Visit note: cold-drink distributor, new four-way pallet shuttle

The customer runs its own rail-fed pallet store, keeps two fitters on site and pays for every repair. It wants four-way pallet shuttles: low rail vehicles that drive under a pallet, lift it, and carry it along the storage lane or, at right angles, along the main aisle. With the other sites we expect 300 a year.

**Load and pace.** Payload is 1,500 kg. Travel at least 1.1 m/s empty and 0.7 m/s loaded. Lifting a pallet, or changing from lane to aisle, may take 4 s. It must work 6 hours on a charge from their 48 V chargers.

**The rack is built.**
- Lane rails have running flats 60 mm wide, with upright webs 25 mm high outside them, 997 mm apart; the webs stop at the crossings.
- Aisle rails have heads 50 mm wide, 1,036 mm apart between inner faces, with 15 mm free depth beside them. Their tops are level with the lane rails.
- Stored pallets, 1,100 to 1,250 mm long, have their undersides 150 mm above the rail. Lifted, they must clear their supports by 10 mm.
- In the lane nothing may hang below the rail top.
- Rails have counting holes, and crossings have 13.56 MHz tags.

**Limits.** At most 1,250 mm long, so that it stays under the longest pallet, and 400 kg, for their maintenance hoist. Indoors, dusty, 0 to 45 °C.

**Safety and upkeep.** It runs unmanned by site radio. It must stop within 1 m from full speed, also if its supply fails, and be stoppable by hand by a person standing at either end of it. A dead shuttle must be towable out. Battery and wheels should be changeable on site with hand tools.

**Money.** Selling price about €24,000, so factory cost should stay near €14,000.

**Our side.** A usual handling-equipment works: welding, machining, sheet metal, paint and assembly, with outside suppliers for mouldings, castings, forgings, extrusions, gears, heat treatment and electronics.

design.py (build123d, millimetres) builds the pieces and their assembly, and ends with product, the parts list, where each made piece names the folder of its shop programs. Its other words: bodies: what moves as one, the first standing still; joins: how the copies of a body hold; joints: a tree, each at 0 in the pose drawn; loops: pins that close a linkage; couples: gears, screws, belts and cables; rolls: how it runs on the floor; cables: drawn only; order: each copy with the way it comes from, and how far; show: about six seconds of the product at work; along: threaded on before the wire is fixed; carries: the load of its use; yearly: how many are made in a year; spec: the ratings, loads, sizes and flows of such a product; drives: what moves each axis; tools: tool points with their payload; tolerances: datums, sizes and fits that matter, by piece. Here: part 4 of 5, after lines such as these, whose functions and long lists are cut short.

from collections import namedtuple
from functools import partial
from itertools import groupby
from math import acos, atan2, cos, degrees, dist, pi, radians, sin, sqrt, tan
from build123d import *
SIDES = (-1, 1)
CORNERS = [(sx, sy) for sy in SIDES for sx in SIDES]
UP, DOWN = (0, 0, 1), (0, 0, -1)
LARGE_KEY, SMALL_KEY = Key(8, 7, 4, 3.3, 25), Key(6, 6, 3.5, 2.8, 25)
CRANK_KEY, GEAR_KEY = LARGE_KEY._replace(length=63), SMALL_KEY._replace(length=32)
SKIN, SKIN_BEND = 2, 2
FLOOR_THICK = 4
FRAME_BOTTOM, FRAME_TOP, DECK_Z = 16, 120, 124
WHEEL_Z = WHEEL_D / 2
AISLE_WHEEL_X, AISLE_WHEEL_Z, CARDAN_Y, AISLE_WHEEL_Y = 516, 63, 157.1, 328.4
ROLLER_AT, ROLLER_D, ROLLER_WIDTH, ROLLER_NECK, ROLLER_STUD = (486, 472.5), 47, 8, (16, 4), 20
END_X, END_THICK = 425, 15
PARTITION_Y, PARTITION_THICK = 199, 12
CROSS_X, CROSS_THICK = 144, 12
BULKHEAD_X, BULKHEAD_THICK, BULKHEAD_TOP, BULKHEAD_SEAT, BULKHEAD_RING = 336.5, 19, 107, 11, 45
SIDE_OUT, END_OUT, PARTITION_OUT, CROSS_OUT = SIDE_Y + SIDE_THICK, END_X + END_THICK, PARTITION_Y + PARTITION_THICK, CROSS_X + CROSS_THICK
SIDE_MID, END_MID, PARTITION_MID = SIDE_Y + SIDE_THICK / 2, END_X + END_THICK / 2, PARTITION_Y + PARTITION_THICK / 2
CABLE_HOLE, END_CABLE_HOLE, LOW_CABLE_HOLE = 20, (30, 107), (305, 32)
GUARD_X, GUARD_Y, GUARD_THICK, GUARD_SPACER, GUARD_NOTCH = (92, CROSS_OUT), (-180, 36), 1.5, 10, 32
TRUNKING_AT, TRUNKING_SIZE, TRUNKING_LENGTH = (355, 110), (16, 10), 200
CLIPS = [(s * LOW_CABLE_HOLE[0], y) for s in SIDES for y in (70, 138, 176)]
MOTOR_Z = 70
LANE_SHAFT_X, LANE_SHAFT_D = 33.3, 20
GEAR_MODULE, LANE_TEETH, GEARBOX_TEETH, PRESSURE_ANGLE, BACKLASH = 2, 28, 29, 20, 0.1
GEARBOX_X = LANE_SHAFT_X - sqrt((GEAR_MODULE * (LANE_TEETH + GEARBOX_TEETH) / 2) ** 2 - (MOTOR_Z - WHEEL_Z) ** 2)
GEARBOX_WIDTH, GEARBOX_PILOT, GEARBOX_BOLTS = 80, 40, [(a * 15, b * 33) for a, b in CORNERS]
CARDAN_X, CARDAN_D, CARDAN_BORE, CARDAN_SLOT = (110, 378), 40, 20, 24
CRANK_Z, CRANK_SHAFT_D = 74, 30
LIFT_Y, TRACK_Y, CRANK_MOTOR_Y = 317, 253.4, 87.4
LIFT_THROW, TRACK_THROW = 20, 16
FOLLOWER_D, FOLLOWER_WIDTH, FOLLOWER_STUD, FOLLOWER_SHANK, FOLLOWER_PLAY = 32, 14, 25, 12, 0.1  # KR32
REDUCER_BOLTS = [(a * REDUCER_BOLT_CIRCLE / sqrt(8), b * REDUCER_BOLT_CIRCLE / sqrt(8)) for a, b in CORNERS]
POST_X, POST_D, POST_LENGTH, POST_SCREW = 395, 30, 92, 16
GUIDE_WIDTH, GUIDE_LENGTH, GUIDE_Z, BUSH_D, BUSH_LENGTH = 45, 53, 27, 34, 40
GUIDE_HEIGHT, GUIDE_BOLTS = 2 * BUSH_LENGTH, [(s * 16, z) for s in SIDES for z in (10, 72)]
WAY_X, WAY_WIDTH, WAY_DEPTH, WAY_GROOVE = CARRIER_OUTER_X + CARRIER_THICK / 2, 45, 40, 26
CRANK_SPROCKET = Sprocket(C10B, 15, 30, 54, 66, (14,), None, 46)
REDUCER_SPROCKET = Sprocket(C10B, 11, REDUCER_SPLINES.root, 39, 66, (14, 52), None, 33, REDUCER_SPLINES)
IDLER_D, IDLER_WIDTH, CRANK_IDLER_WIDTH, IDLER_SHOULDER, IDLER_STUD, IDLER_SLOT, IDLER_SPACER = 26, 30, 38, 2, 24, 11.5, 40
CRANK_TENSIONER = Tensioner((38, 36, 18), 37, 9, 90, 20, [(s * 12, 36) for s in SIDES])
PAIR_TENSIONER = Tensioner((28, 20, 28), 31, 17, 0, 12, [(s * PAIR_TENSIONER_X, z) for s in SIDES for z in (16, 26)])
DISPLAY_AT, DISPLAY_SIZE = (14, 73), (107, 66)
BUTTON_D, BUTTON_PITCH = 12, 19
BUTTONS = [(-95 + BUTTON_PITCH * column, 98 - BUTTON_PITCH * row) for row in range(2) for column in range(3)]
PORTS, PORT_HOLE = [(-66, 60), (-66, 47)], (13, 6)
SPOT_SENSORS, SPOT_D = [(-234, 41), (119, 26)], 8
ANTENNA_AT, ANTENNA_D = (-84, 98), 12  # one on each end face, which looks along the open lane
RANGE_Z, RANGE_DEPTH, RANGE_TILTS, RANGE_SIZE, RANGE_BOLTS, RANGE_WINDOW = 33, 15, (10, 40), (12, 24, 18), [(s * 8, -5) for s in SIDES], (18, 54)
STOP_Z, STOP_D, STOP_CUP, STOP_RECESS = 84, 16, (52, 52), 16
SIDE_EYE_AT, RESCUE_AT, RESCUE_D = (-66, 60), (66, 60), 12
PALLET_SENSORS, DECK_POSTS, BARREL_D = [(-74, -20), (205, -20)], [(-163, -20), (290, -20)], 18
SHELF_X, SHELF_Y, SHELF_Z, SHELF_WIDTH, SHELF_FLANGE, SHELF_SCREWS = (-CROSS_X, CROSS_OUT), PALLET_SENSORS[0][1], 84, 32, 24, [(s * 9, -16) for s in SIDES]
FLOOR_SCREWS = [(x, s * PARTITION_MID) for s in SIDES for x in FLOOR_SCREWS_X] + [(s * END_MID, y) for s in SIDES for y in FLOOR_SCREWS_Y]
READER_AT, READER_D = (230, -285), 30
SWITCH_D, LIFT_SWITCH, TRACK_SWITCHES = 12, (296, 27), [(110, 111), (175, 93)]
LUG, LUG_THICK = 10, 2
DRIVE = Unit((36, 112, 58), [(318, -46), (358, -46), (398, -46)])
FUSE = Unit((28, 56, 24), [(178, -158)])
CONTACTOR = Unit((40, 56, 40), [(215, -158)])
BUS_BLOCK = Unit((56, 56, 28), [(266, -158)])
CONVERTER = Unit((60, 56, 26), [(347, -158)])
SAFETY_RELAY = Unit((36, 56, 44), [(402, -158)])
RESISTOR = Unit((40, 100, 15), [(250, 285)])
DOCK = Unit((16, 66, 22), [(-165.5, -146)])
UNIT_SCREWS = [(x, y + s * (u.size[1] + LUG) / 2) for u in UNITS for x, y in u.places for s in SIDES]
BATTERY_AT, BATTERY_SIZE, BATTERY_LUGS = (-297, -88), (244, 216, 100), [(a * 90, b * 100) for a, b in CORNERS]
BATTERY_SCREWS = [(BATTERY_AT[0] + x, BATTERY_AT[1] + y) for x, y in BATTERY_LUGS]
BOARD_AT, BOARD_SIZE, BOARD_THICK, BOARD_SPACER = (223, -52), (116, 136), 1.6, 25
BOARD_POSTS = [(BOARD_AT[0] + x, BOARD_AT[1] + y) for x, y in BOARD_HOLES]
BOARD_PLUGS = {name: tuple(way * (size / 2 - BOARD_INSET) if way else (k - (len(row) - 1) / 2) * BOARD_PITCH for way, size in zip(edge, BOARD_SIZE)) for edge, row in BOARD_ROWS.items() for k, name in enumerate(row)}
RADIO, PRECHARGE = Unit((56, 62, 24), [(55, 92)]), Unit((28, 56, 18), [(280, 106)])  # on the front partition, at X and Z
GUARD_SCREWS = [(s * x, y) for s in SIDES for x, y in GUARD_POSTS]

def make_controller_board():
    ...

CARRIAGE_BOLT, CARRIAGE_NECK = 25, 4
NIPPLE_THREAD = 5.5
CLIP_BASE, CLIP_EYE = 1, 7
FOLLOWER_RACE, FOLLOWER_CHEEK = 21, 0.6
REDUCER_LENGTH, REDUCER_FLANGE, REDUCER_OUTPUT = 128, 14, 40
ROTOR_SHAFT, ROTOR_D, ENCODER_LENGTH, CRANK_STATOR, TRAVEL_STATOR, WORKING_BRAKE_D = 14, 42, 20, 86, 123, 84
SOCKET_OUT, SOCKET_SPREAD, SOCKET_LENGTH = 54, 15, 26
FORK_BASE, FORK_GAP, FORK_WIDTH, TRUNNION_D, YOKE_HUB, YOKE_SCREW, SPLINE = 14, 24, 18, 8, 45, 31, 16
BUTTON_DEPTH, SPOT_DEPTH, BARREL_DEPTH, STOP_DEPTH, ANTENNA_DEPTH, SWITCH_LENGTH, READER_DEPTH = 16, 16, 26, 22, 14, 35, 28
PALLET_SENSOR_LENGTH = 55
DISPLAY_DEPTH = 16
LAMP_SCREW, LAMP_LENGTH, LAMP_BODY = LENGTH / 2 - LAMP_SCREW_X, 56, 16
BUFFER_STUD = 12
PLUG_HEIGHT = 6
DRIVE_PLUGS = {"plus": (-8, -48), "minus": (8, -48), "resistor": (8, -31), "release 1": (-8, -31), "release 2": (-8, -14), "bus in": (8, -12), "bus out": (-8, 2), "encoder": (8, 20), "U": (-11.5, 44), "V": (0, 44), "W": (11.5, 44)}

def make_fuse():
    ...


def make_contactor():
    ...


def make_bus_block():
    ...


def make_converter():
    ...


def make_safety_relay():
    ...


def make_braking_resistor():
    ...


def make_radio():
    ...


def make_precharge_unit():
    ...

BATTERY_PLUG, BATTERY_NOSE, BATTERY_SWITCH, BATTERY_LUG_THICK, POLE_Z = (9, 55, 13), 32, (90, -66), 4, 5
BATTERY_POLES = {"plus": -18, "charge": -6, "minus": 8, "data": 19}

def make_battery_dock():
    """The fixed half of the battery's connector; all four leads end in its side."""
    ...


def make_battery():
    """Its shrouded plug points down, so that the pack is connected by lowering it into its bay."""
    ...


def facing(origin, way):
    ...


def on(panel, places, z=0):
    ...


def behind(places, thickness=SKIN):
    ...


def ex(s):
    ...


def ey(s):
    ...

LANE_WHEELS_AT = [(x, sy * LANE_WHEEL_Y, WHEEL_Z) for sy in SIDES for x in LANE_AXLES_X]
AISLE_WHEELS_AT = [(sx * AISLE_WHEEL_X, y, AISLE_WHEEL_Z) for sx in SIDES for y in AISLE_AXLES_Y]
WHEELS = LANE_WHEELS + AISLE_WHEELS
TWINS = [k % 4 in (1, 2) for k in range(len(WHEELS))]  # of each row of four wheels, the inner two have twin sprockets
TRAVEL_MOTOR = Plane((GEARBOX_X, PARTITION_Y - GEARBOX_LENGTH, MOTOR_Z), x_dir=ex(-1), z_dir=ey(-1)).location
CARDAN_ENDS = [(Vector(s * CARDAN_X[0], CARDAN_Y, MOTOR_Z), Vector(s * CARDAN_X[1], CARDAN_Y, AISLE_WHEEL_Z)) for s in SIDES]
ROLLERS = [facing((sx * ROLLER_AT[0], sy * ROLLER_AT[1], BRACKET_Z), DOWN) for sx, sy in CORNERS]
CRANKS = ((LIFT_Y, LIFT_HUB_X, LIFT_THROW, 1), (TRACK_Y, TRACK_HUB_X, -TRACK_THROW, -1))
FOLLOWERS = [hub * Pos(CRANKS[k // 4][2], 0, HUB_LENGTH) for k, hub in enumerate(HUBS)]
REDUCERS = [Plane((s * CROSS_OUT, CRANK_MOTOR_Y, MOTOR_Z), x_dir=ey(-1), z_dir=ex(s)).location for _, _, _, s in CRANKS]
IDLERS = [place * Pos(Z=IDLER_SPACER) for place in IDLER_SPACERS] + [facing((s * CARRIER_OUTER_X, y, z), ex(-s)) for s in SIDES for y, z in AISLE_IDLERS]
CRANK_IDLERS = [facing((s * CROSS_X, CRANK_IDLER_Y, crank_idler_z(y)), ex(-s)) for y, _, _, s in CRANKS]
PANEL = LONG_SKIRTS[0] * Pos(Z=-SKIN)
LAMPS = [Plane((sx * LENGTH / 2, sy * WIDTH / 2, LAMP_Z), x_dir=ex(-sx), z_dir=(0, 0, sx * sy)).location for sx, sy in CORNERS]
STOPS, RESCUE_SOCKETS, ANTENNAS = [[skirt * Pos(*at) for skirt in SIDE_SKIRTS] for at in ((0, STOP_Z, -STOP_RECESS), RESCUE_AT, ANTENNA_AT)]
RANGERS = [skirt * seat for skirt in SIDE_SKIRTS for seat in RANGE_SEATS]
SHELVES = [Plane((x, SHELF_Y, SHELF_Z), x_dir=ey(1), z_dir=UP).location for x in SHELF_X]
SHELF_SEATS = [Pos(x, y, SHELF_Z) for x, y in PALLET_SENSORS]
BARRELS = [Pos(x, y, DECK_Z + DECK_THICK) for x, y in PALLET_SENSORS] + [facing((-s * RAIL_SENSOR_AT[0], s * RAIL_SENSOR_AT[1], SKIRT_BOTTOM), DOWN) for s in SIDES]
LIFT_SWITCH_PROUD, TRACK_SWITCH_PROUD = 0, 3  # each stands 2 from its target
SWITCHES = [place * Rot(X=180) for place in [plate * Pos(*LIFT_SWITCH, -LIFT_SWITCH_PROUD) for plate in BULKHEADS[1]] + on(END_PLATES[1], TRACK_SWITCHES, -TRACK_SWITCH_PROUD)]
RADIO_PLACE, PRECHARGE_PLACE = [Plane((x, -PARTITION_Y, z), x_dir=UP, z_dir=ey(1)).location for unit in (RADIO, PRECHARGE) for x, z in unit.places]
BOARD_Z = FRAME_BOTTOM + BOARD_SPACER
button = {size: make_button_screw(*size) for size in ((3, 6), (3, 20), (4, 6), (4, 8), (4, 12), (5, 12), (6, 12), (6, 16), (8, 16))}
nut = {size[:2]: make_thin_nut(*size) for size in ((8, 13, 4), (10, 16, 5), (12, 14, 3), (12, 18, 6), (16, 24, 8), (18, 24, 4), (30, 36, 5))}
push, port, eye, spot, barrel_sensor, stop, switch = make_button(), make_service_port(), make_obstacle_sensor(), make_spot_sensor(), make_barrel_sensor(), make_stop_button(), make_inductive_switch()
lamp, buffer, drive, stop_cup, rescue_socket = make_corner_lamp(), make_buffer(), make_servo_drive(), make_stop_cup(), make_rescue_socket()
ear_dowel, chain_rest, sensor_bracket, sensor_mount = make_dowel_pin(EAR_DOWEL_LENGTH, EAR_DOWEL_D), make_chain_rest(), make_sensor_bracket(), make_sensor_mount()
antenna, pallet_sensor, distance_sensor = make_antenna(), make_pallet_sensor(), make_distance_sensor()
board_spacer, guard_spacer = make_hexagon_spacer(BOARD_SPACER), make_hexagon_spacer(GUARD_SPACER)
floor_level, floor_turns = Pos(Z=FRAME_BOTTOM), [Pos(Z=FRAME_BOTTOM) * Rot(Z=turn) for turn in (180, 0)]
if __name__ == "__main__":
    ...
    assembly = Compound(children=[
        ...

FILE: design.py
        *[place * facing((s * RANGE_SIZE[0] / 2, *bolt), ex(s)) * button[3, 20] for place, s in zip(RANGERS, 2 * SIDES) for bolt in RANGE_BOLTS],  # Sensor screw
        *[place * sensor_bracket for place in SHELVES],  # Sensor bracket
        *[place * facing((x, -SKIN, z), ey(-1)) * button[4, 8] for place in SHELVES for x, z in SHELF_SCREWS],  # Mount screw with thread lock
        *[place * pallet_sensor for place in BARRELS[:2]],  # Pallet sensor
        *[place * barrel_sensor for place in BARRELS[2:]],  # Position sensor
        *[place * nut[18, 24] for place in behind(SHELF_SEATS + BARRELS[2:]) + SHELF_SEATS],  # Sensor nut
        *[place * switch for place in SWITCHES],  # Inductive switch
        *[place * nut[12, 18] for place in behind(SWITCHES[:2], LIFT_SWITCH_PROUD + BULKHEAD_THICK) + behind(SWITCHES[2:], TRACK_SWITCH_PROUD + END_THICK) + behind(ANTENNAS + RESCUE_SOCKETS)],  # Lock nut

        floor_level * Pos(*BATTERY_AT) * make_battery(),  # Battery-1
        floor_level * Pos(*DOCK.places[0]) * make_battery_dock(),  # Battery socket-1
        *[place * drive for place in on(floor_level, DRIVE.places)],  # Servo drive
        floor_level * Pos(*FUSE.places[0]) * make_fuse(),  # Main fuse-1
        floor_level * Pos(*CONTACTOR.places[0]) * make_contactor(),  # Contactor-1
        floor_level * Pos(*BUS_BLOCK.places[0]) * make_bus_block(),  # Distribution block-1
        floor_level * Pos(*CONVERTER.places[0]) * make_converter(),  # Converter-1
        floor_level * Pos(*SAFETY_RELAY.places[0]) * make_safety_relay(),  # Safety relay-1
        floor_level * Pos(*RESISTOR.places[0]) * make_braking_resistor(),  # Braking resistor-1
        PRECHARGE_PLACE * make_precharge_unit(),  # Precharge relay-1
        *[place * button[4, 8] for place in on(PRECHARGE_PLACE, [(0, s * (PRECHARGE.size[1] + LUG) / 2) for s in SIDES], LUG_THICK)],  # Mount screw with thread lock
        RADIO_PLACE * make_radio(),  # Radio-1
        Pos(*BOARD_AT, BOARD_Z) * make_controller_board(),  # Controller board-1
        *[place * board_spacer for place in on(floor_level, BOARD_POSTS)],  # Board spacer
        *[Pos(x, y, BOARD_Z + BOARD_THICK) * button[3, 6] for x, y in BOARD_POSTS],  # Board screw
        *[place * button[4, 6] for place in on(floor_level, UNIT_SCREWS, LUG_THICK)],  # Unit screw with thread lock
        *[place * button[4, 8] for place in on(floor_level, BATTERY_SCREWS, BATTERY_LUG_THICK)],  # Battery screw with thread lock
        *[place * button[5, 12] for place in on(RADIO_PLACE, [(0, s * (RADIO.size[1] + LUG) / 2) for s in SIDES], LUG_THICK)],  # Radio screw
    ])


# ---------------------------------------------------------------- product

ORANGE, DARK, BLACK, BRIGHT = "#e27c18 paint", "#44474e paint", "black paint", "zinc steel"
S355, S235, C45, CRMO, DC01, WEAR = "structural steel S355", "mild steel S235", "steel C45", "alloy steel 42CrMo4", "steel DC01", "wear steel 450 HB"
MADE = [
    (S355, BLACK, "Side plate", "End plate", "Front partition", "Rear partition", "Track cross member", "Lift cross member", "Switch bulkhead", "Plain bulkhead"),
    (S355, "blackened steel", "Carrier outer plate"),
    (WEAR, DARK, "Lift strip"),
    (S355, BRIGHT, "Saddle"),
    (S235, BLACK, "Floor", "Star cap"),
    ("ductile iron", BLACK, "Wheel block"),
    (S235, BRIGHT, "Spacer rod", "Carrier spacer", "Carrier sleeve", "Post guide", "Shaft steady"),
    (S235, "blackened steel", "Bearing spacer", "Roller bracket"),
    (WEAR, "blackened steel", "Carrier inner plate", "Yoke"),
    (C45, "blackened steel", "Wheel sprocket", "Twin wheel sprocket", "Twin drive sprocket", "Crank hub"),
    (CRMO, "blackened steel", "Lane axle", "Aisle axle", "Lane shaft", "Carrier shaft", "Lift shaft", "Track shaft", "Lane gear", "Crank sprocket", "Reducer sprocket", "Gearbox gear"),
    ("hardened shaft steel", "steel", "Guide post"),
    ("phosphor bronze", "bronze", "Carrier way"),
    ("aluminium 6061-T6", ORANGE, "Wheel core"),
    ("TPU", "black rubber", "Tread", "Aisle tread"),
    (DC01, ORANGE, "Front skirt", "Rear skirt", "Side skirt"),
    (DC01, DARK, "Deck cover", "Edge cover"),
    ("stainless steel 304", "stainless steel", "Panel"),
    ("FR4", "green", "Controller board"),
    (C45, ORANGE, "Aisle wheel core"),
    (DC01, BRIGHT, "Cable guard"),
    ("acetal (POM)", "black plastic", "Chain slide", "Chain rest"),
    (DC01, BRIGHT, "Sensor bracket"),
    (S235, BRIGHT, "Sensor mount"),
]
# Set screws and follower studs go in with thread lock too. The corner and tie screws are of class 12.9, and all single-row bearings of clearance C3.
# A corner's 4.4 kN and 330 N m press the end plate's ear shut and pull its tie with 4.4 kN, against a preload of 10 kN at least.
# The fork then bears 45 MPa, and the root of the bulkhead's ear 115.
STANDARD = {
    "ISO10642 M8x25": ("Side screw", "End screw", "Bulkhead screw", "Reducer screw", "Gearbox screw", "Yoke screw"),
    "ISO4762 M8x25": ("Partition screw", "Steady screw"), "ISO4762 M8x55": ("Corner screw",), "ISO4762 M8x16": ("Bracket screw",),
    "ISO4762 M6x55": ("Tie screw",), "ISO4762 M4x25": ("Crank tensioner screw",), "ISO4762 M4x35": ("Pair tensioner screw",), "ISO2338 8x60": ("Corner dowel",),
    "ISO7380 M3x20": ("Sensor screw",), "ISO7380 M4x12": ("Rest screw with thread lock",),
    "ISO10642 M10x60": ("Carrier screw",), "ISO10642 M6x16": ("Star screw with thread lock",), "ISO10642 M4x12": ("Cover screw",), "ISO10642 M6x25": ("Guide screw", "Rod screw"), "ISO7380 M8x16": ("Saddle screw",),
    "ISO7380 M5x12": ("Floor screw", "Skirt screw", "Panel screw", "Radio screw"), "ISO7380 M6x12": ("Deck post screw", "Side skirt screw"), "ISO7380 M6x16": ("Lamp screw",),
    "ISO7380 M3x6": ("Board screw", "Guard screw"), "ISO7380 M4x6": ("Unit screw with thread lock", "Slide screw with thread lock"), "ISO7380 M4x8": ("Battery screw with thread lock", "Mount screw with thread lock"),
    "ISO4026 M6x6": ("Cardan set screw", "Sprocket set screw"), "ISO7089 M10": ("Idler washer",), "ISO2338 10x60": ("Carrier dowel",), "ISO2338 10x24": ("Way dowel",),
    "ISO4035 M8x1": ("Rail end sensor nut",), "ISO4035 M12x1": ("Lock nut",), "ISO4035 M16x1": ("Stop button nut",), "ISO4035 M10": ("Idler nut with thread lock",), "ISO7040 M8": ("Roller nut",),
    **{f"BEARING {size}": (f"{name} bearing inner ring", f"{name} bearing outer ring") for name, size in (("Axle", 6205), ("Aisle", 6005), ("End", 6003))},
}
BRIGHT_SCREWS = ("Side screw", "Deck post screw", "Panel screw")


def thread(male, d, pitch, z0, z1, x=0, y=0):
    return {"male": male, "d": d, "pitch": pitch, "from": [x, y, z0], "to": [x, y, z1]}


def bought(name, material, finish, grams=None, *threads, **more):
    return {"bought": name, "material": material, "finish": finish, **({"grams": grams} if grams else {}), **({"threads": list(threads)} if threads else {}), **more}


def roller_chain(size, links):
    return bought(f"roller chain ISO 606 {size}, {links} links, closed with a rivet link", C45, "steel")


def bearing_rings(name, size, *grams):
    return {f"{name} bearing {ring} ring": bought(size, "bearing steel 100Cr6", "steel", mass) for ring, mass in zip(("inner", "outer"), grams)}


def idler(name, width):
    size = f"sealed chain idler roller {IDLER_D} x {width}, stud M10"
    return {f"{name} stud": bought(size, C45, BRIGHT, None, thread(True, 10, 1.5, 0, -IDLER_STUD)), f"{name} roller": bought(size, "bearing steel 100Cr6", "steel")}


def tensioner(name, chain, t, newtons):
    size = f"spring-loaded chain tensioner for {chain} with a PE-UHMW shoe, stroke {t.stroke}, {newtons} N"
    return {f"{name} tensioner": bought(size, "PA6-GF30", PLASTIC), f"{name} tensioner shoe": bought(size, "HDPE", "green plastic")}


def hexagon_spacer(height):
    return bought(f"hexagon spacer M3x{height}, male and female", "brass C360", "brass", None, thread(True, 3, 0.5, 0, -FLOOR_THICK), thread(False, 3, 0.5, height, height - 7))


def push_button(colour):
    return bought("lit push button 12 mm, 24 V 0.1 A", "PC", colour, 8, thread(True, BUTTON_D, 0.75, 0, -BUTTON_DEPTH))


TRAVEL_UNIT = "servo gearmotor 48 V 1200 W 3.8 N m 3000 rpm with absolute encoder, spring-applied working brake 6 N m for 3 kJ a stop, and 12:1 planetary and bevel gearbox with three outputs"
CRANK_UNIT = "servo gearmotor 48 V 750 W 2.4 N m 3000 rpm with absolute encoder, holding brake 3.2 N m and 200:1 planetary gearbox for 330 N m, 600 N m at peak, with splined output"
CARDAN, FOLLOWER, ROLLER = "telescopic cardan shaft 40 mm, bores 20, closes by 33, 150 N m", "needle cam follower KR32, 32 x 14, stud 12 x 25 with M12x1.5", "sealed guide roller 47 x 8, stud M8"
SOCKET = "charging socket 58 V 20 A with pilot contact"
ALUMINIUM, PLASTIC = "aluminium 6061-T6", "black plastic"
BOUGHT = {
    "Travel gearbox": bought(TRAVEL_UNIT, ALUMINIUM, "aluminium", 6200, *[thread(False, 8, 1.25, 0, 16, x, y) for x, y in GEARBOX_BOLTS]),
    "Travel motor": bought(TRAVEL_UNIT, ALUMINIUM, BLACK, 3900),
    "Travel rotor": bought(TRAVEL_UNIT, C45, "steel", 1300),
    "Gearbox cross shaft": bought(TRAVEL_UNIT, CRMO, "steel"),
    "Gearbox lane output": bought(TRAVEL_UNIT, CRMO, "steel"),
    "Crank reducer": bought(CRANK_UNIT, C45, "steel", 8000, *[thread(False, 8, 1.25, 0, REDUCER_FLANGE + 2, x, y) for x, y in REDUCER_BOLTS]),
    "Crank motor": bought(CRANK_UNIT, ALUMINIUM, BLACK, 2800),
    "Crank rotor": bought(CRANK_UNIT, C45, "steel", 900),
    "Reducer output": bought(CRANK_UNIT, CRMO, "steel"),
    "Cardan yoke": bought(CARDAN, C45, BRIGHT, None, {"male": False, "d": 6, "pitch": 1, "from": [-CARDAN_D / 2, 0, YOKE_SCREW], "to": [-10, 0, YOKE_SCREW]}),
    **{name: bought(CARDAN, C45, BRIGHT) for name in ("Cardan cross", "Cardan tube", "Cardan slip yoke")},
    "Follower stud": bought(FOLLOWER, "bearing steel 100Cr6", "steel", None, thread(True, 12, 1.5, -FOLLOWER_SHANK, -FOLLOWER_STUD)),
    "Follower roller": bought(FOLLOWER, "bearing steel 100Cr6", "steel"),
    "Guide roller stud": bought(ROLLER, C45, "blackened steel", None, thread(True, 8, 1.25, 0, -ROLLER_STUD)),
    "Guide roller": bought(ROLLER, "bearing steel 100Cr6", "blackened steel"),
    **idler("Idler", IDLER_WIDTH),
    **idler("Wide idler", CRANK_IDLER_WIDTH),
    **tensioner("Crank", "10B-2", CRANK_TENSIONER, 60),
    **tensioner("Pair", "06B-1", PAIR_TENSIONER, 20),
    "Idler spacer": bought("hexagon spacer M10x40, 19 across flats, tapped through", S235, BRIGHT, None, thread(False, 10, 1.5, 0, IDLER_SPACER)),
    "Idler bolt": bought("cup square bolt DIN 603 M10x25", "bolt steel 23MnB4", BRIGHT, None, thread(True, 10, 1.5, -CARRIAGE_NECK, -CARRIAGE_BOLT)),
    "Post screw": bought("countersunk socket screw ISO 10642 M16x40, class 10.9", "bolt steel 23MnB4", "blackened steel", None, thread(True, POST_SCREW, 2, -9, -40)),
    "Grease nipple": bought("grease nipple DIN 71412 A M6x1", C45, BRIGHT, None, thread(True, 6, 1, 0, -NIPPLE_THREAD)),
    **bearing_rings("Crank", "sealed ball bearing 6812 C3, 60 x 78 x 10", 40, 66),
    **bearing_rings("Wheel", "sealed double-row ball bearing 3205, 25 x 52 x 20.6", 65, 115),
    **bearing_rings("Gear", "sealed ball bearing 6907 C3, 35 x 55 x 10", 28, 47),
    "Guide bush": bought("wrapped bronze bush CuSn8 with grease pockets, ISO 3547 30 x 34 x 40", "phosphor bronze", "bronze"),
    "Steady bush": bought("oiled bronze bush ISO 4379 30 x 34 x 20", "sintered bronze", "bronze"),
    "Cross pin": bought("coiled spring pin ISO 8750 10x60", "spring steel", "blackened steel"),
    "Cable grommet": bought("rubber edge strip for 12 mm plate, cut to length", "rubber NR", "black rubber"),
    "Round grommet": bought("rubber grommet for a 20 mm hole in 15 mm plate", "rubber NR", "black rubber"),
    "Low grommet": bought("rubber grommet for a 20 mm hole in 12 mm plate", "rubber NR", "black rubber"),
    "Cable duct": bought("cable duct 50 x 20, cut to length", "PVC", "grey plastic"),
    "Trunking": bought("self-adhesive mini trunking 16 x 10, cut to length", "PVC", PLASTIC),
    "Cable clip": bought("self-adhesive cable clip for 7 mm", "PA6", PLASTIC),
    **{name: bought(f"parallel key DIN 6885 A {key.width}x{key.height}x{key.length}", C45, "steel") for name, key in (("Axle key", LARGE_KEY), ("Crank key", CRANK_KEY), ("Shaft key", SMALL_KEY), ("Gear key", GEAR_KEY))},
    **{name: bought("circlip DIN 471 25x1.2", "spring steel", "blackened steel", flexible=True) for name in ("Axle circlip", "Gear circlip")},
    "Shaft circlip": bought("circlip DIN 471 20x1.2", "spring steel", "blackened steel", flexible=True),
    **{name: roller_chain("06B-1", links) for name, links in (("Pair chain", 36), ("Short lane chain", 76), ("Long lane chain", 90), ("Short aisle chain", 52), ("Long aisle chain", 82))},
    **{name: roller_chain("10B-2", links) for name, links in (("Short lift chain", 42), ("Long lift chain", 64), ("Short track chain", 34), ("Long track chain", 56))},
    "Buffer": bought("rubber buffer 25 x 17 with M6 steel stud", "rubber NR", "black rubber", 20, thread(True, 6, 1, 0, -BUFFER_STUD)),
    "Display": bought("5 inch touch display 24 V 3 W, RS485", "PC", "white plastic", 150),
    "Green button": push_button("#2f9a55 plastic"),
    "White button": push_button("white plastic"),
    "Blue button": push_button("#1b2f52 plastic"),
    "Yellow button": push_button("#c9c06a plastic"),
    "Button nut": bought("panel nut M12x0.75", "brass C360", "nickel", None, thread(False, BUTTON_D, 0.75, 0, 3)),
    "Sensor nut": bought("sensor nut M18x1", "brass C360", "nickel", 8, thread(False, BARREL_D, 1, 0, 4)),
    "Rocker switch": bought("snap-in rocker switch 60 V 6 A", "PA6", PLASTIC, 8),
    "Service port": bought("snap-in USB service socket 5 V", "PA6", PLASTIC, 4),
    "Obstacle sensor": bought("snap-in laser distance sensor 24 V 1 W", "PA6", PLASTIC, 20),
    "Charging socket": bought(SOCKET, "PA6", PLASTIC, 35),
    "Pilot contact": bought(SOCKET, "brass C360", "nickel", 2),
    "Rail end sensor": bought("photoelectric sensor M8, 24 V 0.4 W", "PA6", PLASTIC, 10, thread(True, SPOT_D, 1, 0, -SPOT_DEPTH)),
    "Position sensor": bought("photoelectric sensor M18, 24 V 0.6 W", "PA6", PLASTIC, 25, thread(True, BARREL_D, 1, 0, -BARREL_DEPTH)),
    "Pallet sensor": bought("photoelectric sensor M18, long barrel, 24 V 0.6 W", "PA6", PLASTIC, 30, thread(True, BARREL_D, 1, 0, -PALLET_SENSOR_LENGTH)),
    "Pallet distance sensor": bought("time-of-flight laser distance sensor, 2 m, 24 V 0.7 W, RS485 in and out", "PA6", PLASTIC, 12),
    "Inductive switch": bought("inductive proximity switch M12, 4 mm, 24 V 0.3 W", "brass C360", "nickel", 20, thread(True, SWITCH_D, 1, 0, -SWITCH_LENGTH)),
    "Corner lamp": bought("LED corner lamp 24 V 1 W", "PC", "white plastic", 20, {"male": False, "d": 6, "pitch": 1, "from": [LAMP_SCREW, SKIN, 0], "to": [LAMP_SCREW, SKIN + LAMP_BODY, 0]}),
    "Emergency stop button": bought("emergency stop button 16 mm, two break contacts, 24 V 1 A", "PA6", "red plastic", 25, thread(True, STOP_D, 1, 0, -STOP_DEPTH)),
    "Stop cup": bought("snap-in recessed mounting cup for a 16 mm stop button", "PA6", "yellow plastic", 15),
    "Rescue socket": bought("panel socket M12, 24 V 2 A, through which a hand battery lifts the travel brake", "brass C360", "nickel", 12, thread(True, RESCUE_D, 1, 0, -BUTTON_DEPTH)),
    "Tag reader": bought("RFID read head M30, 13.56 MHz, 24 V 1.5 W, RS485", "PBT-GF30", PLASTIC, 60, thread(True, READER_D, 1.5, 0, -READER_DEPTH)),
    "Reader nut": bought("sensor nut M30x1.5", "brass C360", "nickel", 16, thread(False, READER_D, 1.5, 0, 5)),
    "Antenna": bought("flat panel antenna 2.4 and 5.8 GHz", "ABS", PLASTIC, 25, thread(True, ANTENNA_D, 1, 0, -ANTENNA_DEPTH)),
    "Battery": bought("lithium-ion battery 48 V 40 Ah, 100 A at peak, with BMS protection, thermistor, 100 A fuse, switched charge input with 25 A fuse, RS485, off button and docking plug", DC01, "#27508f paint", 11000),
    "Battery socket": bought("touch-proof blind-mate socket 60 V 120 A with floating contacts: two for power, two of 30 A for charging, and four for signals", "PA6-GF30 V0", PLASTIC, 60),
    "Servo drive": bought("servo drive 48 V 30 A, 90 A peak, CANopen, 24 V logic supply, quick stop input, safe torque off, brake output", ALUMINIUM, "aluminium", 450),
    "Main fuse": bought("fuse holder 58 V with an 80 A main fuse, a 5 A control fuse and a 5 A precharge fuse", "PA6-GF30 V0", PLASTIC, 90),
    "Contactor": bought("contactor 48 V 100 A, coil 24 V 3 W with suppressor, and mirror contact", "PA6-GF30 V0", "grey plastic", 250),
    "Precharge relay": bought("precharge relay 60 V 6 A with a 10 ohm 25 W resistor, and a 24 V coil output that waits for the link voltage", ALUMINIUM, "aluminium", 60),
    "Distribution block": bought("fused distribution block 58 V with branch fuses of 40 A, 30 A and 30 A, and a minus bar", "PA6-GF30 V0", "grey plastic", 190),
    "Converter": bought("DC converter 48 V to 24 V 120 W with input fuse and enable", ALUMINIUM, "aluminium", 250),
    "Safety relay": bought("two-channel safety relay 24 V 2 W with instant contacts, contacts delayed by 1.2 s, and feedback loop", "PA6-GF30 V0", "yellow plastic", 160),
    "Braking resistor": bought("braking resistor 3 ohm 100 W", ALUMINIUM, "aluminium", 150),
    "Radio": bought("WLAN serial radio 24 V 2 W with two diversity antenna sockets", ALUMINIUM, BLACK, 120),
    "Board spacer": hexagon_spacer(BOARD_SPACER),
    "Guard spacer": hexagon_spacer(GUARD_SPACER),
}
PIECES = {
    **{name: {"folder": name.lower().replace(" ", "_"), "material": material, "finish": finish} for material, finish, *names in MADE for name in names},
    **{name: {"bought": size, **({"finish": BRIGHT} if name in BRIGHT_SCREWS else {})} for size, names in STANDARD.items() for name in names},
    **BOUGHT,
}


def n(piece, *numbers):
    """Names of copies; a number may be a range."""
    return [f"{piece}-{k}" for some in numbers for k in (some if isinstance(some, range) else [some])]


def upto(count, start=1):
    return range(start, start + count)


def rings(bearing, *numbers):
    return n(f"{bearing} bearing inner ring", *numbers) + n(f"{bearing} bearing outer ring", *numbers)


def hinge(name, on_body, at, axis, **more):
    return {"name": name, "type": "hinge", "on": on_body, "moves": name, "at": list(at), "axis": list(axis), **more}


def slide(name, on_body, at, axis, travel, **more):
    return {"name": name, "type": "slide", "on": on_body, "moves": name, "at": list(at), "axis": list(axis), "range": travel, **more}


def chained(follower, driver, its_sprocket, drivers_sprocket, chain, ratio=1):
    return {"follows": follower, "drive": driver, "ratio": ratio, "between": [its_sprocket, drivers_sprocket], "belt": chain}


def geared(follower, driver, ratio, its_part, drivers_part):
    return {"follows": follower, "drive": driver, "ratio": ratio, "between": [its_part, drivers_part], "unit": True}


def put(copies, way=UP, travel=150):
    return {"put": [copies] if isinstance(copies, str) else copies, "from": list(way), "travel": travel}


def threaded(*chains):
    return [{"put": [chain], "in_place": "threaded"} for chain in chains]


def group(name, *steps):
    return {"group": name, "steps": list(steps)}


BODIES, JOINTS, JOINS, COUPLES, LOOPS = {"frame": ["Floor-1"]}, [], [], [], []
END, SIDE = {-1: "front", 1: "rear"}, {-1: "left", 1: "right"}

AXLES = n("Lane axle", upto(8)) + [c for k in (1, 2) for c in (*n("Aisle axle", 3 * k - 2, 3 * k - 1), f"Carrier shaft-{k}", f"Aisle axle-{3 * k}")]
AXLE_SPROCKETS = [f"{'Twin wheel' if twin else 'Wheel'} sprocket-{k // 2 + 1}" for k, twin in enumerate(TWINS)]
CORES, TREADS = n("Wheel core", upto(8)) + n("Aisle wheel core", upto(8)), n("Tread", upto(8)) + n("Aisle tread", upto(8))
WHEEL_BODIES = [f"{track} wheel {k}" for track in ("lane", "aisle") for k in upto(8)]
BULKHEAD_COPIES = ["Plain bulkhead-1", "Switch bulkhead-1", "Switch bulkhead-2", "Plain bulkhead-2"]
CRANK_SHAFT_COPIES = n("Lift shaft", 1, 2) + n("Track shaft", 1, 2)
CRANK_BODIES = ["pallet lift", "rear lift shaft", "track change", "rear track shaft"]


def pressed(bearing, k, shaft, housing=None):
    """The shaft is k6, but drawn at its nominal size"""
    JOINS.extend([f"{bearing} bearing {ring} ring-{k}", seat, "press"] for ring, seat in (("inner", shaft), ("outer", housing)) if seat)
    return f"{bearing} bearing inner ring-{k}"


# Travel: motor, gearbox, lane shaft
BODIES["travel"] = ["Lane shaft-1", "Lane gear-1", "Gear key-1", *n("Shaft circlip", 1, 2), *n("Shaft key", 1, 2), *n("Twin drive sprocket", 1, 2), *n("Sprocket set screw", 1, 2),
                    pressed("Gear", 1, "Lane gear-1", "Rear partition-1"), *[pressed("End", k, "Lane shaft-1", f"Side plate-{k}") for k in (1, 2)]]
BODIES["gearbox lane output"] = ["Gearbox lane output-1", "Gearbox gear-1", "Gear circlip-1"]
JOINS += [["Gear circlip-1", "Gearbox lane output-1", "snap"], *[[clip, "Lane shaft-1", "snap"] for clip in n("Shaft circlip", 1, 2)]]
BODIES["gearbox cross shaft"] = ["Gearbox cross shaft-1", *n("Cardan yoke", 1, 2), *n("Cardan set screw", 1, 2)]
BODIES["travel rotor"] = ["Travel rotor-1"]
JOINTS += [
    hinge("travel", "frame", (LANE_SHAFT_X, PARTITION_MID, WHEEL_Z), ey(1)),
    hinge("gearbox lane output", "frame", (GEARBOX_X, PARTITION_Y, MOTOR_Z), ey(1)),
    hinge("gearbox cross shaft", "frame", (GEARBOX_X, CARDAN_Y, MOTOR_Z), ex(-1)),
    hinge("travel rotor", "frame", (GEARBOX_X, 0, MOTOR_Z), ey(1)),
]
COUPLES += [
    {"follows": "gearbox lane output", "drive": "travel", "ratio": -LANE_TEETH / GEARBOX_TEETH, "between": ["Gearbox gear-1", "Lane gear-1"]},
    geared("gearbox cross shaft", "gearbox lane output", 1, "Gearbox cross shaft-1", "Gearbox lane output-1"),
    geared("travel rotor", "gearbox cross shaft", 12, "Travel rotor-1", "Gearbox cross shaft-1"),
]

# Crankshafts, their gearmotors, and the followers in their slots. A stroke runs from one dead centre to the other, and needs no stop.
for k, (name, (y, _, _, side)) in enumerate(zip(("lift", "track"), CRANKS), 1):
    output, sprocket_copy = f"{name} reducer", f"Reducer sprocket-{k}"
    BODIES[output] = [f"Reducer output-{k}", sprocket_copy, f"Sprocket set screw-{6 + k}"]
    BODIES[f"{name} rotor"] = [f"Crank rotor-{k}"]
    JOINTS += [hinge(body, "frame", (side * x, CRANK_MOTOR_Y, MOTOR_Z), ex(1)) for body, x in ((output, CROSS_OUT), (f"{name} rotor", CROSS_X + REDUCER_LENGTH))]
    for j, sy in zip((2 * k - 1, 2 * k), SIDES):
        body, hubs = CRANK_BODIES[j - 1], (2 * j - 1, 2 * j)
        BODIES[body] = [CRANK_SHAFT_COPIES[j - 1], f"Crank key-{j}", f"Crank sprocket-{j}", f"Sprocket set screw-{2 + j}", *n("Crank hub", *hubs), *n("Cross pin", *hubs), *n("Follower stud", *hubs)]
        JOINTS.append(hinge(body, "frame", (0, sy * y, CRANK_Z), ex(1), **({"range": [0, 180]} if sy < 0 else {})))
        for h, sx in zip(hubs, SIDES):
            BODIES[body].append(pressed("Crank", h, f"Crank hub-{h}", BULKHEAD_COPIES[h - 1] if k == 1 else f"End plate-{2 - h % 2}"))
            JOINS.append([f"Cross pin-{h}", f"Crank hub-{h}", "press"])
            centre = (FOLLOWERS[h - 1] * Pos(Z=FOLLOWER_CHEEK + FOLLOWER_WIDTH / 2)).position
            BODIES[f"follower {h}"] = [f"Follower roller-{h}"]
            JOINTS.append(hinge(f"follower {h}", body, centre, ex(1)))
            LOOPS.append({"between": [f"{END[sy]} strip" if k == 1 else f"{SIDE[sx]} carrier", f"follower {h}"], "at": list(centre), "axis": [1, 0, 0], "type": "slot", "along": [0, 1, 0]})
    COUPLES += [
        chained(output, CRANK_BODIES[2 * k - 2], sprocket_copy, f"Crank sprocket-{2 * k - 1}", f"Long {name} chain-1", CRANK_SPROCKET.teeth / REDUCER_SPROCKET.teeth),
        chained(CRANK_BODIES[2 * k - 1], output, f"Crank sprocket-{2 * k}", sprocket_copy, f"Short {name} chain-1", REDUCER_SPROCKET.teeth / CRANK_SPROCKET.teeth),
        geared(f"{name} rotor", output, 200, f"Crank rotor-{k}", f"Reducer output-{k}"),
    ]

# Lift strips, wheel carriers and cardan shafts
for k, s in enumerate(SIDES, 1):
    pair, corners, row, carrier, (near, far) = (2 * k - 1, 2 * k), (k, k + 2), upto(4, 4 * k - 3), f"{SIDE[s]} carrier", CARDAN_ENDS[k - 1]
    BODIES[f"{END[s]} strip"] = [f"Lift strip-{k}", *[c for piece in ("Yoke", "Saddle", "Guide post", "Post screw") for c in n(piece, *pair)], *n("Yoke screw", row), *n("Saddle screw", upto(10, 10 * k - 9))]
    BODIES[carrier] = [f"Carrier inner plate-{k}", f"Carrier outer plate-{k}", f"Long aisle chain-{k}", *n("Short aisle chain", *pair), *n("Carrier screw", upto(6, 6 * k - 5)),
                       *n("Idler stud", upto(4, 4 * k + 1)), *n("Axle bearing outer ring", upto(4, 4 * k + 5)), *[c for piece in ("Aisle bearing outer ring", "Idler washer", "Idler nut with thread lock") for c in n(piece, row)],
                       *[c for piece in ("Carrier spacer", "Carrier sleeve", "Carrier dowel") for c in n(piece, *corners)]]
    shaft, parts = f"aisle wheel {4 * k - 1}", [f"{SIDE[s]} cardan {part}" for part in ("inner cross", "tube", "slip yoke", "outer cross")]
    BODIES[shaft] = [f"{piece}-{k + 2}" for piece in ("Shaft key", "Cardan yoke", "Cardan set screw")]
    BODIES.update(zip(parts, ([f"Cardan cross-{k}"], [f"Cardan tube-{k}"], [f"Cardan slip yoke-{k}"], [f"Cardan cross-{k + 2}"])))
    JOINTS += [
        slide(f"{END[s]} strip", "frame", (0, s * LIFT_Y, GUIDE_Z + GUIDE_HEIGHT / 2), UP, [0, 2 * LIFT_THROW]),
        slide(carrier, "frame", (s * WAY_X, 0, CRANK_Z), DOWN, [0, 2 * TRACK_THROW]),
        hinge(parts[0], "gearbox cross shaft", near, UP, range=[-12, 12]),
        hinge(parts[1], parts[0], near, ey(1), range=[-12, 12]),
        slide(parts[2], parts[1], (near + far) / 2, (far - near).normalized(), [-4, 4]),
        hinge(parts[3], parts[2], far, ey(1), range=[-12, 12]),
    ]
    LOOPS += [{"between": [parts[3], shaft], "at": [far.X, far.Y, far.Z + t * (FORK_GAP + TRUNNION_D) / 2], "axis": [0, 0, 1]} for t in SIDES]
    # The dowels are m6 in H7, a light drive fit, and go in with retaining compound
    JOINS += [[f"Carrier dowel-{c}", f"Carrier spacer-{c}", "press"] for c in corners] + [[f"Way dowel-{c}", f"Side plate-{k}", "press"] for c in row]

# Wheels, guide rollers and idlers
for k, (body, axle, its_sprocket) in enumerate(zip(WHEEL_BODIES, AXLES, AXLE_SPROCKETS), 1):
    BODIES.setdefault(body, []).extend([axle, its_sprocket, CORES[k - 1], TREADS[k - 1], *n("Axle key", 2 * k - 1, 2 * k), *[f"{piece}-{k}" for piece in ("Star cap", "Star screw with thread lock", "Axle circlip")]])
    JOINS += [[TREADS[k - 1], CORES[k - 1], "overmould"], [f"Axle circlip-{k}", axle, "snap"]]
    row, pair, mate = (k + 3) // 4, (k + 1) // 2, k + (1 if k % 2 else -1)
    if k <= 8:
        BODIES[body] += [pressed(bearing, k, axle) for bearing in ("Axle", "Wheel")]  # the outer rings slide in, and lie between lip, spacer and side plate
        JOINTS.append(hinge(body, "frame", LANE_WHEELS_AT[k - 1], ey(1)))
        if TWINS[k - 1]:
            COUPLES.append(chained(body, "travel", its_sprocket, f"Twin drive sprocket-{row}", f"{'Short' if k % 2 else 'Long'} lane chain-{row}"))
    else:
        BODIES[body] += [pressed("Axle", k, axle, f"Carrier outer plate-{row - 2}"), pressed("Aisle", k - 8, axle, f"Carrier inner plate-{row - 2}")]
        JOINTS.append(hinge(body, f"{SIDE[SIDES[row - 3]]} carrier", AISLE_WHEELS_AT[k - 9], ex(-1)))
        if k % 4 == 2:
            COUPLES.append(chained(body, WHEEL_BODIES[k], its_sprocket, AXLE_SPROCKETS[k], f"Long aisle chain-{row - 2}"))
    if TWINS[k - 1]:
        COUPLES.append(chained(WHEEL_BODIES[mate - 1], body, AXLE_SPROCKETS[mate - 1], its_sprocket, f"Pair chain-{pair}" if k <= 8 else f"Short aisle chain-{pair - 4}"))
for piece, places in (("Guide roller", ROLLERS), ("Idler roller", IDLERS), ("Wide idler roller", CRANK_IDLERS)):
    for k, place in enumerate(places, 1):
        body = f"{piece.lower()} {k}"
        BODIES[body] = [f"{piece}-{k}"]
        JOINTS.append(hinge(body, "frame" if k <= 4 else f"{SIDE[SIDES[k > 8]]} carrier", (place * Pos(Z=ROLLER_WIDTH)).position, Plane(place).z_dir))

SKIRT_COPIES = ["Front skirt-1", "Rear skirt-1", *n("Side skirt", 1, 2)]
JOINS += [[f"Guide bush-{k + j}", f"Post guide-{k}", "press"] for k in upto(4) for j in (0, 4)]
JOINS += [[f"Corner dowel-{k}", f"Wheel block-{k}", "press"] for k in upto(4)]
JOINS += [[f"Steady bush-{k}", f"Shaft steady-{k}", "press"] for k in upto(4)]
LINED = {"Cable grommet": ["Front partition-1", "Side plate-1", "Rear partition-1", "Side plate-2"], "Round grommet": n("End plate", 1, 2), "Low grommet": ["Front partition-1", *n("Rear partition", 1, 1)]}
JOINS += [[f"{piece}-{k}", plate, "snap"] for piece, plates in LINED.items() for k, plate in enumerate(plates, 1)]
JOINS += [[f"Cable duct-{(k + 1) // 2}", f"Cable grommet-{k}", "press"] for k in upto(4)]
JOINS += [[f"Trunking-{k}", SKIRT_COPIES[k > 2], "glue"] for k in upto(4)] + [[clip, "Floor-1", "glue"] for clip in n("Cable clip", upto(len(CLIPS)))]
JOINS += [[f"Obstacle sensor-{k}", skirt, "snap"] for k, skirt in enumerate(SKIRT_COPIES, 1)] + [[f"Stop cup-{k}", f"Side skirt-{k}", "snap"] for k in (1, 2)]
JOINS += [[part, "Panel-1", "snap"] for part in ("Rocker switch-1", *n("Service port", 1, 2))] + [["Charging socket-1", "Front skirt-1", "snap"], ["Display-1", "Panel-1", "glue"]]


def wheel_block_group(c):
    out, axles = ey(CORNERS[c - 1][1]), (2 * c - 1, 2 * c)
    back = ey(-out[1])
    return group(f"wheel block {c}", put(f"Wheel block-{c}"), put(rings("Axle", *axles), out), put(n("Bearing spacer", *axles), out), put(rings("Wheel", *axles), out),
                 put(n("Lane axle", *axles), out), put(n("Axle key", upto(4, 4 * c - 3)), DOWN, 60), put([AXLE_SPROCKETS[k - 1] for k in axles], back), put(n("Axle circlip", *axles), back),
                 put([f"Pair tensioner-{c}", f"Pair tensioner shoe-{c}"], back), put(n("Pair tensioner screw", *axles), back))


def carrier_group(k):
    out, back, corners, row, wheels, idlers = ex(SIDES[k - 1]), ex(-SIDES[k - 1]), (k, k + 2), upto(4, 4 * k - 3), upto(4, 4 * k + 5), upto(4, 4 * k + 1)
    return group(f"carrier {k}", put(f"Carrier outer plate-{k}"), put(rings("Axle", wheels), out), put([AXLES[w - 1] for w in wheels], out),
                 put([c for w in wheels for c in n("Axle key", 2 * w - 1, 2 * w)], DOWN, 70), put([AXLE_SPROCKETS[w - 1] for w in wheels], back), *threaded(f"Long aisle chain-{k}", *n("Short aisle chain", 2 * k - 1, 2 * k)),
                 put(n("Idler stud", idlers) + n("Idler roller", idlers), back), put(n("Idler washer", row), out), put(n("Idler nut with thread lock", row), out),
                 put(n("Carrier spacer", *corners) + n("Carrier sleeve", *corners), back), put(f"Carrier inner plate-{k}", back), put(n("Carrier dowel", *corners), out), put(n("Carrier screw", upto(6, 6 * k - 5)), out),
                 put(rings("Aisle", row), back), put(n("Axle circlip", wheels), back), put(f"Shaft key-{k + 2}", DOWN, 70))


def bulkhead_group(c):
    back, copy = ex(-CORNERS[c - 1][0]), BULKHEAD_COPIES[c - 1]
    switch_steps = [put(f"Inductive switch-{c - 1}", back), put(f"Lock nut-{c - 1}", back)] if copy.startswith("Switch") else []
    return group(f"bulkhead {c}", put(copy), put(rings("Crank", c), back), *switch_steps)


def shaft_group(j):
    return group(f"crankshaft {j}", put(CRANK_SHAFT_COPIES[j - 1]), put(f"Crank key-{j}", DOWN, 40), put(f"Crank sprocket-{j}", ex(CRANKS[(j - 1) // 2][3]), 400), put(f"Sprocket set screw-{2 + j}"))


def crank_set_steps(k):
    out, left, right = ey(SIDES[k - 1]), 2 * k - 1, 2 * k
    return [bulkhead_group(left), bulkhead_group(right), shaft_group(k), shaft_group(k + 2), *[group(f"steady {c}", put(f"Shaft steady-{c}"), put(f"Steady bush-{c}", ex(SIDES[k - 1]), 40)) for c in (left, right)],
            group(f"crank set {k}", put(f"@crankshaft {k}"), put(f"@steady {right}", ex(1), 300), put(f"Crank hub-{right}", ex(1)), put(f"Cross pin-{right}", out), put(f"@bulkhead {right}", ex(1)), put(f"@crankshaft {k + 2}", ex(-1), 780),
                  put(f"@steady {left}", ex(-1), 320), put(f"Crank hub-{left}", ex(-1), 300), put(f"Cross pin-{left}", out), put(f"@bulkhead {left}", ex(-1), 300),
                  *[step for h, s in zip((left, right), SIDES) for step in (put([f"Follower stud-{h}", f"Follower roller-{h}"], ex(s)), put(f"Yoke-{h}", ex(s)), put(f"Crank hub-{h + 4}", ex(s)))], put(n("Cross pin", left + 4, right + 4), out))]


def cross_member_group(k, plate, *more):
    out, back = ex(CRANKS[k - 1][3]), ex(-CRANKS[k - 1][3])
    return group(f"crank drive {k}", put(plate), put([f"Wide idler stud-{k}", f"Wide idler roller-{k}"], back), put(f"Idler washer-{k + 8}", out), put(f"Idler nut with thread lock-{k + 8}", out),
                 put([f"{piece}-{k}" for piece in ("Crank reducer", "Crank motor", "Crank rotor", "Reducer output")], out), put(n("Reducer screw", upto(4, 4 * k - 3)), back),
                 put(f"Reducer sprocket-{k}", back), put(f"Sprocket set screw-{6 + k}"), *more)


def end_plate_group(k):
    out, back, corners = ex(SIDES[k - 1]), ex(-SIDES[k - 1]), (k, k + 2)
    switch_steps = [put(n("Inductive switch", 3, 4), back), put(n("Lock nut", 3, 4), back)] if k == 2 else []
    return group(f"end plate {k}", put(f"End plate-{k}"), put(f"Round grommet-{k}", out, 40), put(rings("Crank", k + 4, k + 6), back), put(n("Post guide", *corners), back), put(n("Guide screw", upto(8, 8 * k - 7)), out),
                 put(n("Guide bush", *corners), DOWN), put(n("Guide bush", k + 4, k + 6)), *switch_steps, put(n("Spacer rod", 2 * k - 1, 2 * k), out), put(n("Rod screw", 2 * k - 1, 2 * k), back))


def side_steps(k):
    """The wheel blocks are screwed to the side plate first; the corner screws have play, and each corner is dowelled once it is set level."""
    out, back, pair, row = ey(SIDES[k - 1]), ey(-SIDES[k - 1]), (2 * k - 1, 2 * k), upto(4, 4 * k - 3)
    return [*[wheel_block_group(c) for c in pair],
            group(f"side {k}", put(f"Side plate-{k}"), put(rings("End", k), back), *[put(f"@wheel block {c}", back) for c in pair], put(n("Side screw", upto(12, 16 * k - 15)), out), put(n("Idler bolt", *pair), out),
                  put(n("Idler spacer", *pair), back), put(n("Idler stud", *pair) + n("Idler roller", *pair), back), put(f"Cable grommet-{2 * k}", out, 40)),
            put(f"@side {k}", out), put(n("Corner screw", upto(8, 8 * k - 7)) + n("Tie screw", *pair), out), put(n("Corner dowel", *pair), out),
            put(n("Carrier way", *pair)), put(n("Way dowel", row), out), put(n("Side screw", upto(4, 16 * k - 3)), out),
            *[put(f"Grease nipple-{c}", ex(s)) for c, s in zip(pair, SIDES)], put(n("Roller bracket", *pair), out), put(n("Bracket screw", row), out),
            put(n("Guide roller stud", *pair) + n("Guide roller", *pair), DOWN, 40), put(n("Roller nut", *pair))]


def strip_steps(k):
    pair = (2 * k - 1, 2 * k)
    return [*[step for c in pair for step in (group(f"saddle {c}", put(f"Saddle-{c}"), put(f"Guide post-{c}", DOWN), put(f"Post screw-{c}")), put(f"@saddle {c}"))],
            put(n("Yoke screw", upto(4, 4 * k - 3))), put(f"Lift strip-{k}"), put(n("Saddle screw", upto(10, 10 * k - 9)))]


def pallet_sensor_steps(k):
    return [group(f"pallet sensor {k}", put(f"Pallet sensor-{k}"), put(f"Sensor nut-{k + 4}", DOWN), put(f"Sensor bracket-{k}", DOWN), put(f"Sensor nut-{k}", DOWN)),
            put(f"@pallet sensor {k}"), put(n("Mount screw with thread lock", 2 * k + 3, 2 * k + 4), ex(1), 100)]


def distance_sensor_group(k, s):
    return group(f"distance sensors {k}", put(f"Sensor mount-{k}"),
                 *[put(copies, ey(s * t)) for j, t in zip((2 * k - 1, 2 * k), SIDES) for copies in (f"Pallet distance sensor-{j}", n("Sensor screw", 2 * j - 1, 2 * j))])


def skirt_steps(k):
    """What both long skirts carry."""
    return [put(f"Corner lamp-{2 * k - 1}", ex(-1)), put(f"Corner lamp-{2 * k}", ex(1)), put(n("Lamp screw", 2 * k - 1, 2 * k), ey(SIDES[k - 1])),
            put(n("Trunking", 2 * k - 1, 2 * k), ey(-SIDES[k - 1])), put(f"Position sensor-{k}", DOWN, 50), {"put": [f"Sensor nut-{k + 2}"], "path": [[0, 0, 30], [0, -60 * SIDES[k - 1], 0]]}]


FRONT, REAR, BOTH = ey(-1), ey(1), tuple(enumerate(SIDES, 1))
ORDER = [
    put("Rear partition-1"), put(["Cable grommet-3", *n("Low grommet", 2, 3)], REAR, 40), put(rings("Gear", 1), REAR),
    put(n("Crank tensioner", 1, 2) + n("Crank tensioner shoe", 1, 2), FRONT), put(n("Crank tensioner screw", upto(4)), FRONT),
    put(["Travel gearbox-1", "Travel motor-1", "Travel rotor-1", "Gearbox cross shaft-1", "Gearbox lane output-1"], FRONT), put(n("Gearbox screw", upto(4)), REAR),
    put("Lane gear-1", REAR), put("Gearbox gear-1", REAR), put("Gear circlip-1", REAR),
    group("lane shaft", put("Lane shaft-1"), put("Gear key-1", DOWN, 40), put("Shaft circlip-2", REAR, 240)), put("@lane shaft", REAR, 700), put("Shaft circlip-1", FRONT, 700),
    *crank_set_steps(2), put("@crank set 2", REAR, 260), put(n("Bulkhead screw", upto(4, 5)) + n("Steady screw", upto(4, 5)), FRONT),
    *[put([*n("Cardan yoke", k, k + 2), *n("Cardan cross", k, k + 2), f"Cardan tube-{k}", f"Cardan slip yoke-{k}"], ex(s)) for k, s in BOTH], put(n("Cardan set screw", 1, 2)),
    cross_member_group(1, "Lift cross member-1"), pallet_sensor_steps(1)[0], cross_member_group(2, "Track cross member-1", *pallet_sensor_steps(1)[1:]),
    put("@crank drive 1"), put("@crank drive 2"), put(n("Partition screw", upto(4, 5)), REAR, 260),
    *crank_set_steps(1), group("front bay", put("@crank set 1"), put("Front partition-1", REAR), put(n("Bulkhead screw", upto(4)) + n("Steady screw", upto(4)), REAR), put(["Cable grommet-1", "Low grommet-1"], REAR, 40)),
    put("@front bay", FRONT, 280), put(n("Partition screw", upto(4)), FRONT, 260),
    *threaded("Long lift chain-1", "Short lift chain-1", "Long track chain-1", "Short track chain-1"),
    put(n("Shaft key", 1, 2), DOWN, 40), *[put(f"Twin drive sprocket-{k}", ey(s)) for k, s in BOTH], put(n("Sprocket set screw", 1, 2)),
    *[step for k, s in BOTH for step in (end_plate_group(k), put(f"@end plate {k}", ex(s)), put(n("End screw", upto(6, 6 * k - 5)), ex(s)),
                                       put(n("Follower stud", k + 4, k + 6) + n("Follower roller", k + 4, k + 6), ex(s)), carrier_group(k), put(f"@carrier {k}", ex(s), 200))],
    put(n("Cardan set screw", 3, 4)),
    *side_steps(1), *side_steps(2), *threaded(*n("Pair chain", upto(4)), *n("Long lane chain", 1, 2), *n("Short lane chain", 1, 2)), *[put(f"Cable duct-{k}", ey(s), 300) for k, s in BOTH],
    group("floor", put("Floor-1"), put("Tag reader-1", DOWN, 50), put("Reader nut-1"), put(n("Spacer rod", 5, 6)), put(n("Deck post screw", 1, 2), DOWN, 50),
          put([*n("Chain slide", 1, 2), *n("Guard spacer", upto(len(GUARD_SCREWS))), *n("Cable clip", upto(len(CLIPS))), "Safety relay-1", "Braking resistor-1", "Main fuse-1", "Battery socket-1"]),
          put(n("Cable guard", 1, 2) + n("Chain rest", 1, 2)), put(n("Rest screw with thread lock", upto(4)), DOWN, 50),
          put(n("Slide screw with thread lock", upto(8)) + n("Guard screw", upto(len(GUARD_SCREWS))) + n("Unit screw with thread lock", upto(8, len(UNIT_SCREWS) - 7)))),
    put("@floor", DOWN), put(n("Floor screw", upto(len(FLOOR_SCREWS))), DOWN, 40),
    *[step for k, w in enumerate(WHEELS, 1) for out in [Plane(w).z_dir] for step in (
        group(f"wheel {k}", put(CORES[k - 1]), {"put": [TREADS[k - 1]], "in_place": "poured"}), put(f"@wheel {k}", out, 80), put(f"Star cap-{k}", out, 80), put(f"Star screw with thread lock-{k}", out, 80))],
    *strip_steps(1), *strip_steps(2),
    put(n("Board spacer", upto(4))), put("Controller board-1"), put(n("Board screw", upto(4))), *pallet_sensor_steps(2),
    put([*n("Servo drive", 1, 2, 3), "Contactor-1", "Distribution block-1", "Converter-1"]), put(n("Unit screw with thread lock", upto(len(UNIT_SCREWS) - 8))),
    put("Battery-1"), put(n("Battery screw with thread lock", upto(4))), put(["Radio-1", "Precharge relay-1"]), put(n("Radio screw", 1, 2) + n("Mount screw with thread lock", 9, 10), REAR, 20),
    group("panel", put("Panel-1"), put([*n("Green button", 1, 2, 3), "White button-1", "Blue button-1", "Yellow button-1"], FRONT), put(n("Button nut", upto(6)), REAR),
          put(["Rocker switch-1", *n("Service port", 1, 2)], FRONT), put("Display-1", REAR)),
    put("@panel", FRONT), put(n("Panel screw", upto(4)), FRONT),
    group("front skirt", put("Front skirt-1"), put("Obstacle sensor-1", FRONT), put(["Charging socket-1", "Pilot contact-1"], FRONT), put(n("Rail end sensor", 1, 2), FRONT), put(n("Rail end sensor nut", 1, 2), REAR), *skirt_steps(1)),
    group("rear skirt", put("Rear skirt-1"), put("Obstacle sensor-2", REAR), *skirt_steps(2)),
    put("@front skirt", FRONT), put("@rear skirt", REAR), put(n("Skirt screw", upto(8)), DOWN, 40),
    *[step for k, s in BOTH for step in (
        distance_sensor_group(k, s),
        group(f"side skirt {k}", put(f"Side skirt-{k}"), put([f"Obstacle sensor-{k + 2}", f"Stop cup-{k}", f"Rescue socket-{k}", f"Antenna-{k}"], ex(s)), put(f"Emergency stop button-{k}", ex(s)),
              put([f"Stop button nut-{k}", *n("Lock nut", k + 4, k + 6)], ex(-s)), put(f"@distance sensors {k}", ex(-s)), put(n("Mount screw with thread lock", 2 * k - 1, 2 * k), ex(s))),
        put(f"@side skirt {k}", ex(s)), put(n("Side skirt screw", upto(4, 4 * k - 3)) + n("Buffer", 2 * k - 1, 2 * k), ex(s)))],
    put("Deck cover-1"), put(n("Edge cover", 1, 2)), put(n("Cover screw", upto(16)) + n("Deck post screw", 3, 4)),
]

# A cable's end: where it enters a part, and the way out of it.
End = namedtuple("End", "at way")


def lead(place, at, way=DOWN):
    return End((place * Pos(at)).position, (place * Pos(way)).position - place.position)


def terminal(unit, unit_plugs, name, copy=0):
    return lead(Pos(*unit.places[copy], FRAME_BOTTOM), (*unit_plugs[name], unit.size[2] + PLUG_HEIGHT), UP)


def drive_plug(copy, name):
    return terminal(DRIVE, DRIVE_PLUGS, name, copy)


def board_plug(name):
    return lead(Pos(*BOARD_AT, BOARD_Z), (*BOARD_PLUGS[name], BOARD_THICK + 4), UP)


def side_terminal(unit, x, y, way, z=POLE_Z):
    """A stud or lead in a case's side."""
    return lead(Pos(*unit.places[0], FRAME_BOTTOM), (x, y, z), way)


def battery_pole(name):
    return side_terminal(DOCK, DOCK.size[0] / 2, BATTERY_POLES[name], ex(1))


def precharge(name):
    """Its leads leave underneath."""
    along = {"battery": -21, "coil": -7, "link": 7, "relay": 21}[name]
    return lead(PRECHARGE_PLACE, (-PRECHARGE.size[0] / 2, along, PRECHARGE.size[2] / 2), ex(-1))


def radio_socket(up, along):
    return lead(RADIO_PLACE, (up, along, RADIO.size[2]), UP)


def range_lead(k, z=RANGE_BOLTS[0][1]):
    s = SIDES[k % 2]
    return lead(RANGERS[k], (s * RANGE_SIZE[0] / 2, 0, z), ex(s))


def motor_socket(motor, side, way, pin=0):
    place, stator = MOTORS[motor]
    return lead(place, (SOCKET_OUT + pin, side * SOCKET_SPREAD, stator - SOCKET_LENGTH * (way < 0)), (0, 0, way))


def back_of(place, depth, at=(0, 0)):
    return lead(place, (*at, -depth))


def stop_lead(k):
    return lead(STOPS[k], (0, STOP_D / 2, 5 - STOP_DEPTH), (0, 1, 0))


def lamp_lead(corner):
    return lead(LAMPS[corner], (LAMP_LENGTH, SKIN + 6, 0), ex(1))


def display_input(k):
    """The buttons and service ports plug into the display's back, each at its own height."""
    x, z = (BUTTONS + PORTS)[k]
    return back_of(PANEL, DISPLAY_DEPTH, (DISPLAY_AT[0] - DISPLAY_SIZE[0] / 2 + (BUTTONS[2][0] - x) / 3 + 4, z))


def cable(d, colour, start, end, *moves):
    """From start, each move goes to new coordinates, such as dict(z=110); the last corner lies in line with the end."""
    corners, radius = [start.at], BEND * d
    for move in moves:
        corners.append(Vector([move.get(axis, value) for axis, value in zip("xyz", corners[-1])]))
    in_line = end.at + end.way * (corners[-1] - end.at).dot(end.way)
    corners += [in_line] * ((in_line - corners[-1]).length > 0.01) + [end.at]
    ways = [(b - a).normalized() for a, b in zip(corners, corners[1:])]
    points = [(start.at, ways[0])]
    for corner, before, after in zip(corners[1:], ways, ways[1:]):
        cut = radius * tan(radians(before.get_angle(after)) / 2)
        points += [(corner - before * cut, before), (corner + after * cut, after)]
    points.append((end.at, ways[-1]))
    return {"d": d, "finish": f"{colour} rubber", "through": [["frame", [round(v, 2) for v in at], [round(v, 3) for v in way]] for at, way in points]}


def off_end(s, lane):
    """From an end face over the carrier's waist to the grommet. Lane -1 comes from the rescue socket, 0 from the stop button, 1 from the obstacle sensor."""
    y, z = END_CABLE_HOLE
    rise = (dict(x=s * 520), dict(z=85), dict(y=-s * lane * 24)) if lane else ()
    return *rise, dict(z=z), dict(x=s * 502), dict(x=s * 452, y=-s * (y + 4 * lane))


def round_battery(lane):
    """The same lanes from the left end: along the battery, one over the other, and down to the guards."""
    return dict(x=-330), dict(x=-230, y=26, z=101 + 6 * lane), dict(x=-172), dict(y=-82 - 6 * lane), dict(z=FRAME_BOTTOM + POLE_Z)


def under_end_leads(s, side):
    """Through the same grommet, one tier lower: side -1 is the distance sensors' lead, 1 the antenna's."""
    y, z = END_CABLE_HOLE
    rise = (dict(x=s * 525), dict(y=-s * 39), dict(x=s * 510, z=z - 4)) if side > 0 else (dict(y=-s * 33), dict(z=z - 4), dict(x=s * 510))
    return *rise, dict(x=s * 452, y=-s * (y + 2 * side))


def behind_battery(z, y):
    """That tier along the battery, and down to the floor short of the deck post."""
    return dict(x=-330), dict(x=-230, y=26, z=z), dict(x=-172), dict(y=y), dict(x=-165, z=FRAME_BOTTOM + POLE_Z)


def off_corner(s):
    """From a position sensor up and into the trunking, above the lamp's lead."""
    return dict(z=TRUNKING_AT[1] + 3), dict(x=s * 489), dict(x=s * 463, y=-s * 483)


def to_rear_duct(lane):
    """From the board, over the lift's motor, into the rear duct."""
    return dict(z=117), dict(x=292 - 7 * lane, y=55), dict(y=140), dict(x=226 - 7 * lane, y=190, z=107)


def under_cardan():
    """From a rear low grommet down into the clips on the floor."""
    return dict(y=PARTITION_Y - 3), dict(y=180, z=FRAME_BOTTOM + CLIP_BASE + 3)


BEND = 3.2
MOTORS = {"travel": (TRAVEL_MOTOR, TRAVEL_STATOR), **{name: (place * Pos(Z=REDUCER_LENGTH), CRANK_STATOR) for name, place in zip(("lift", "track"), REDUCERS)}}
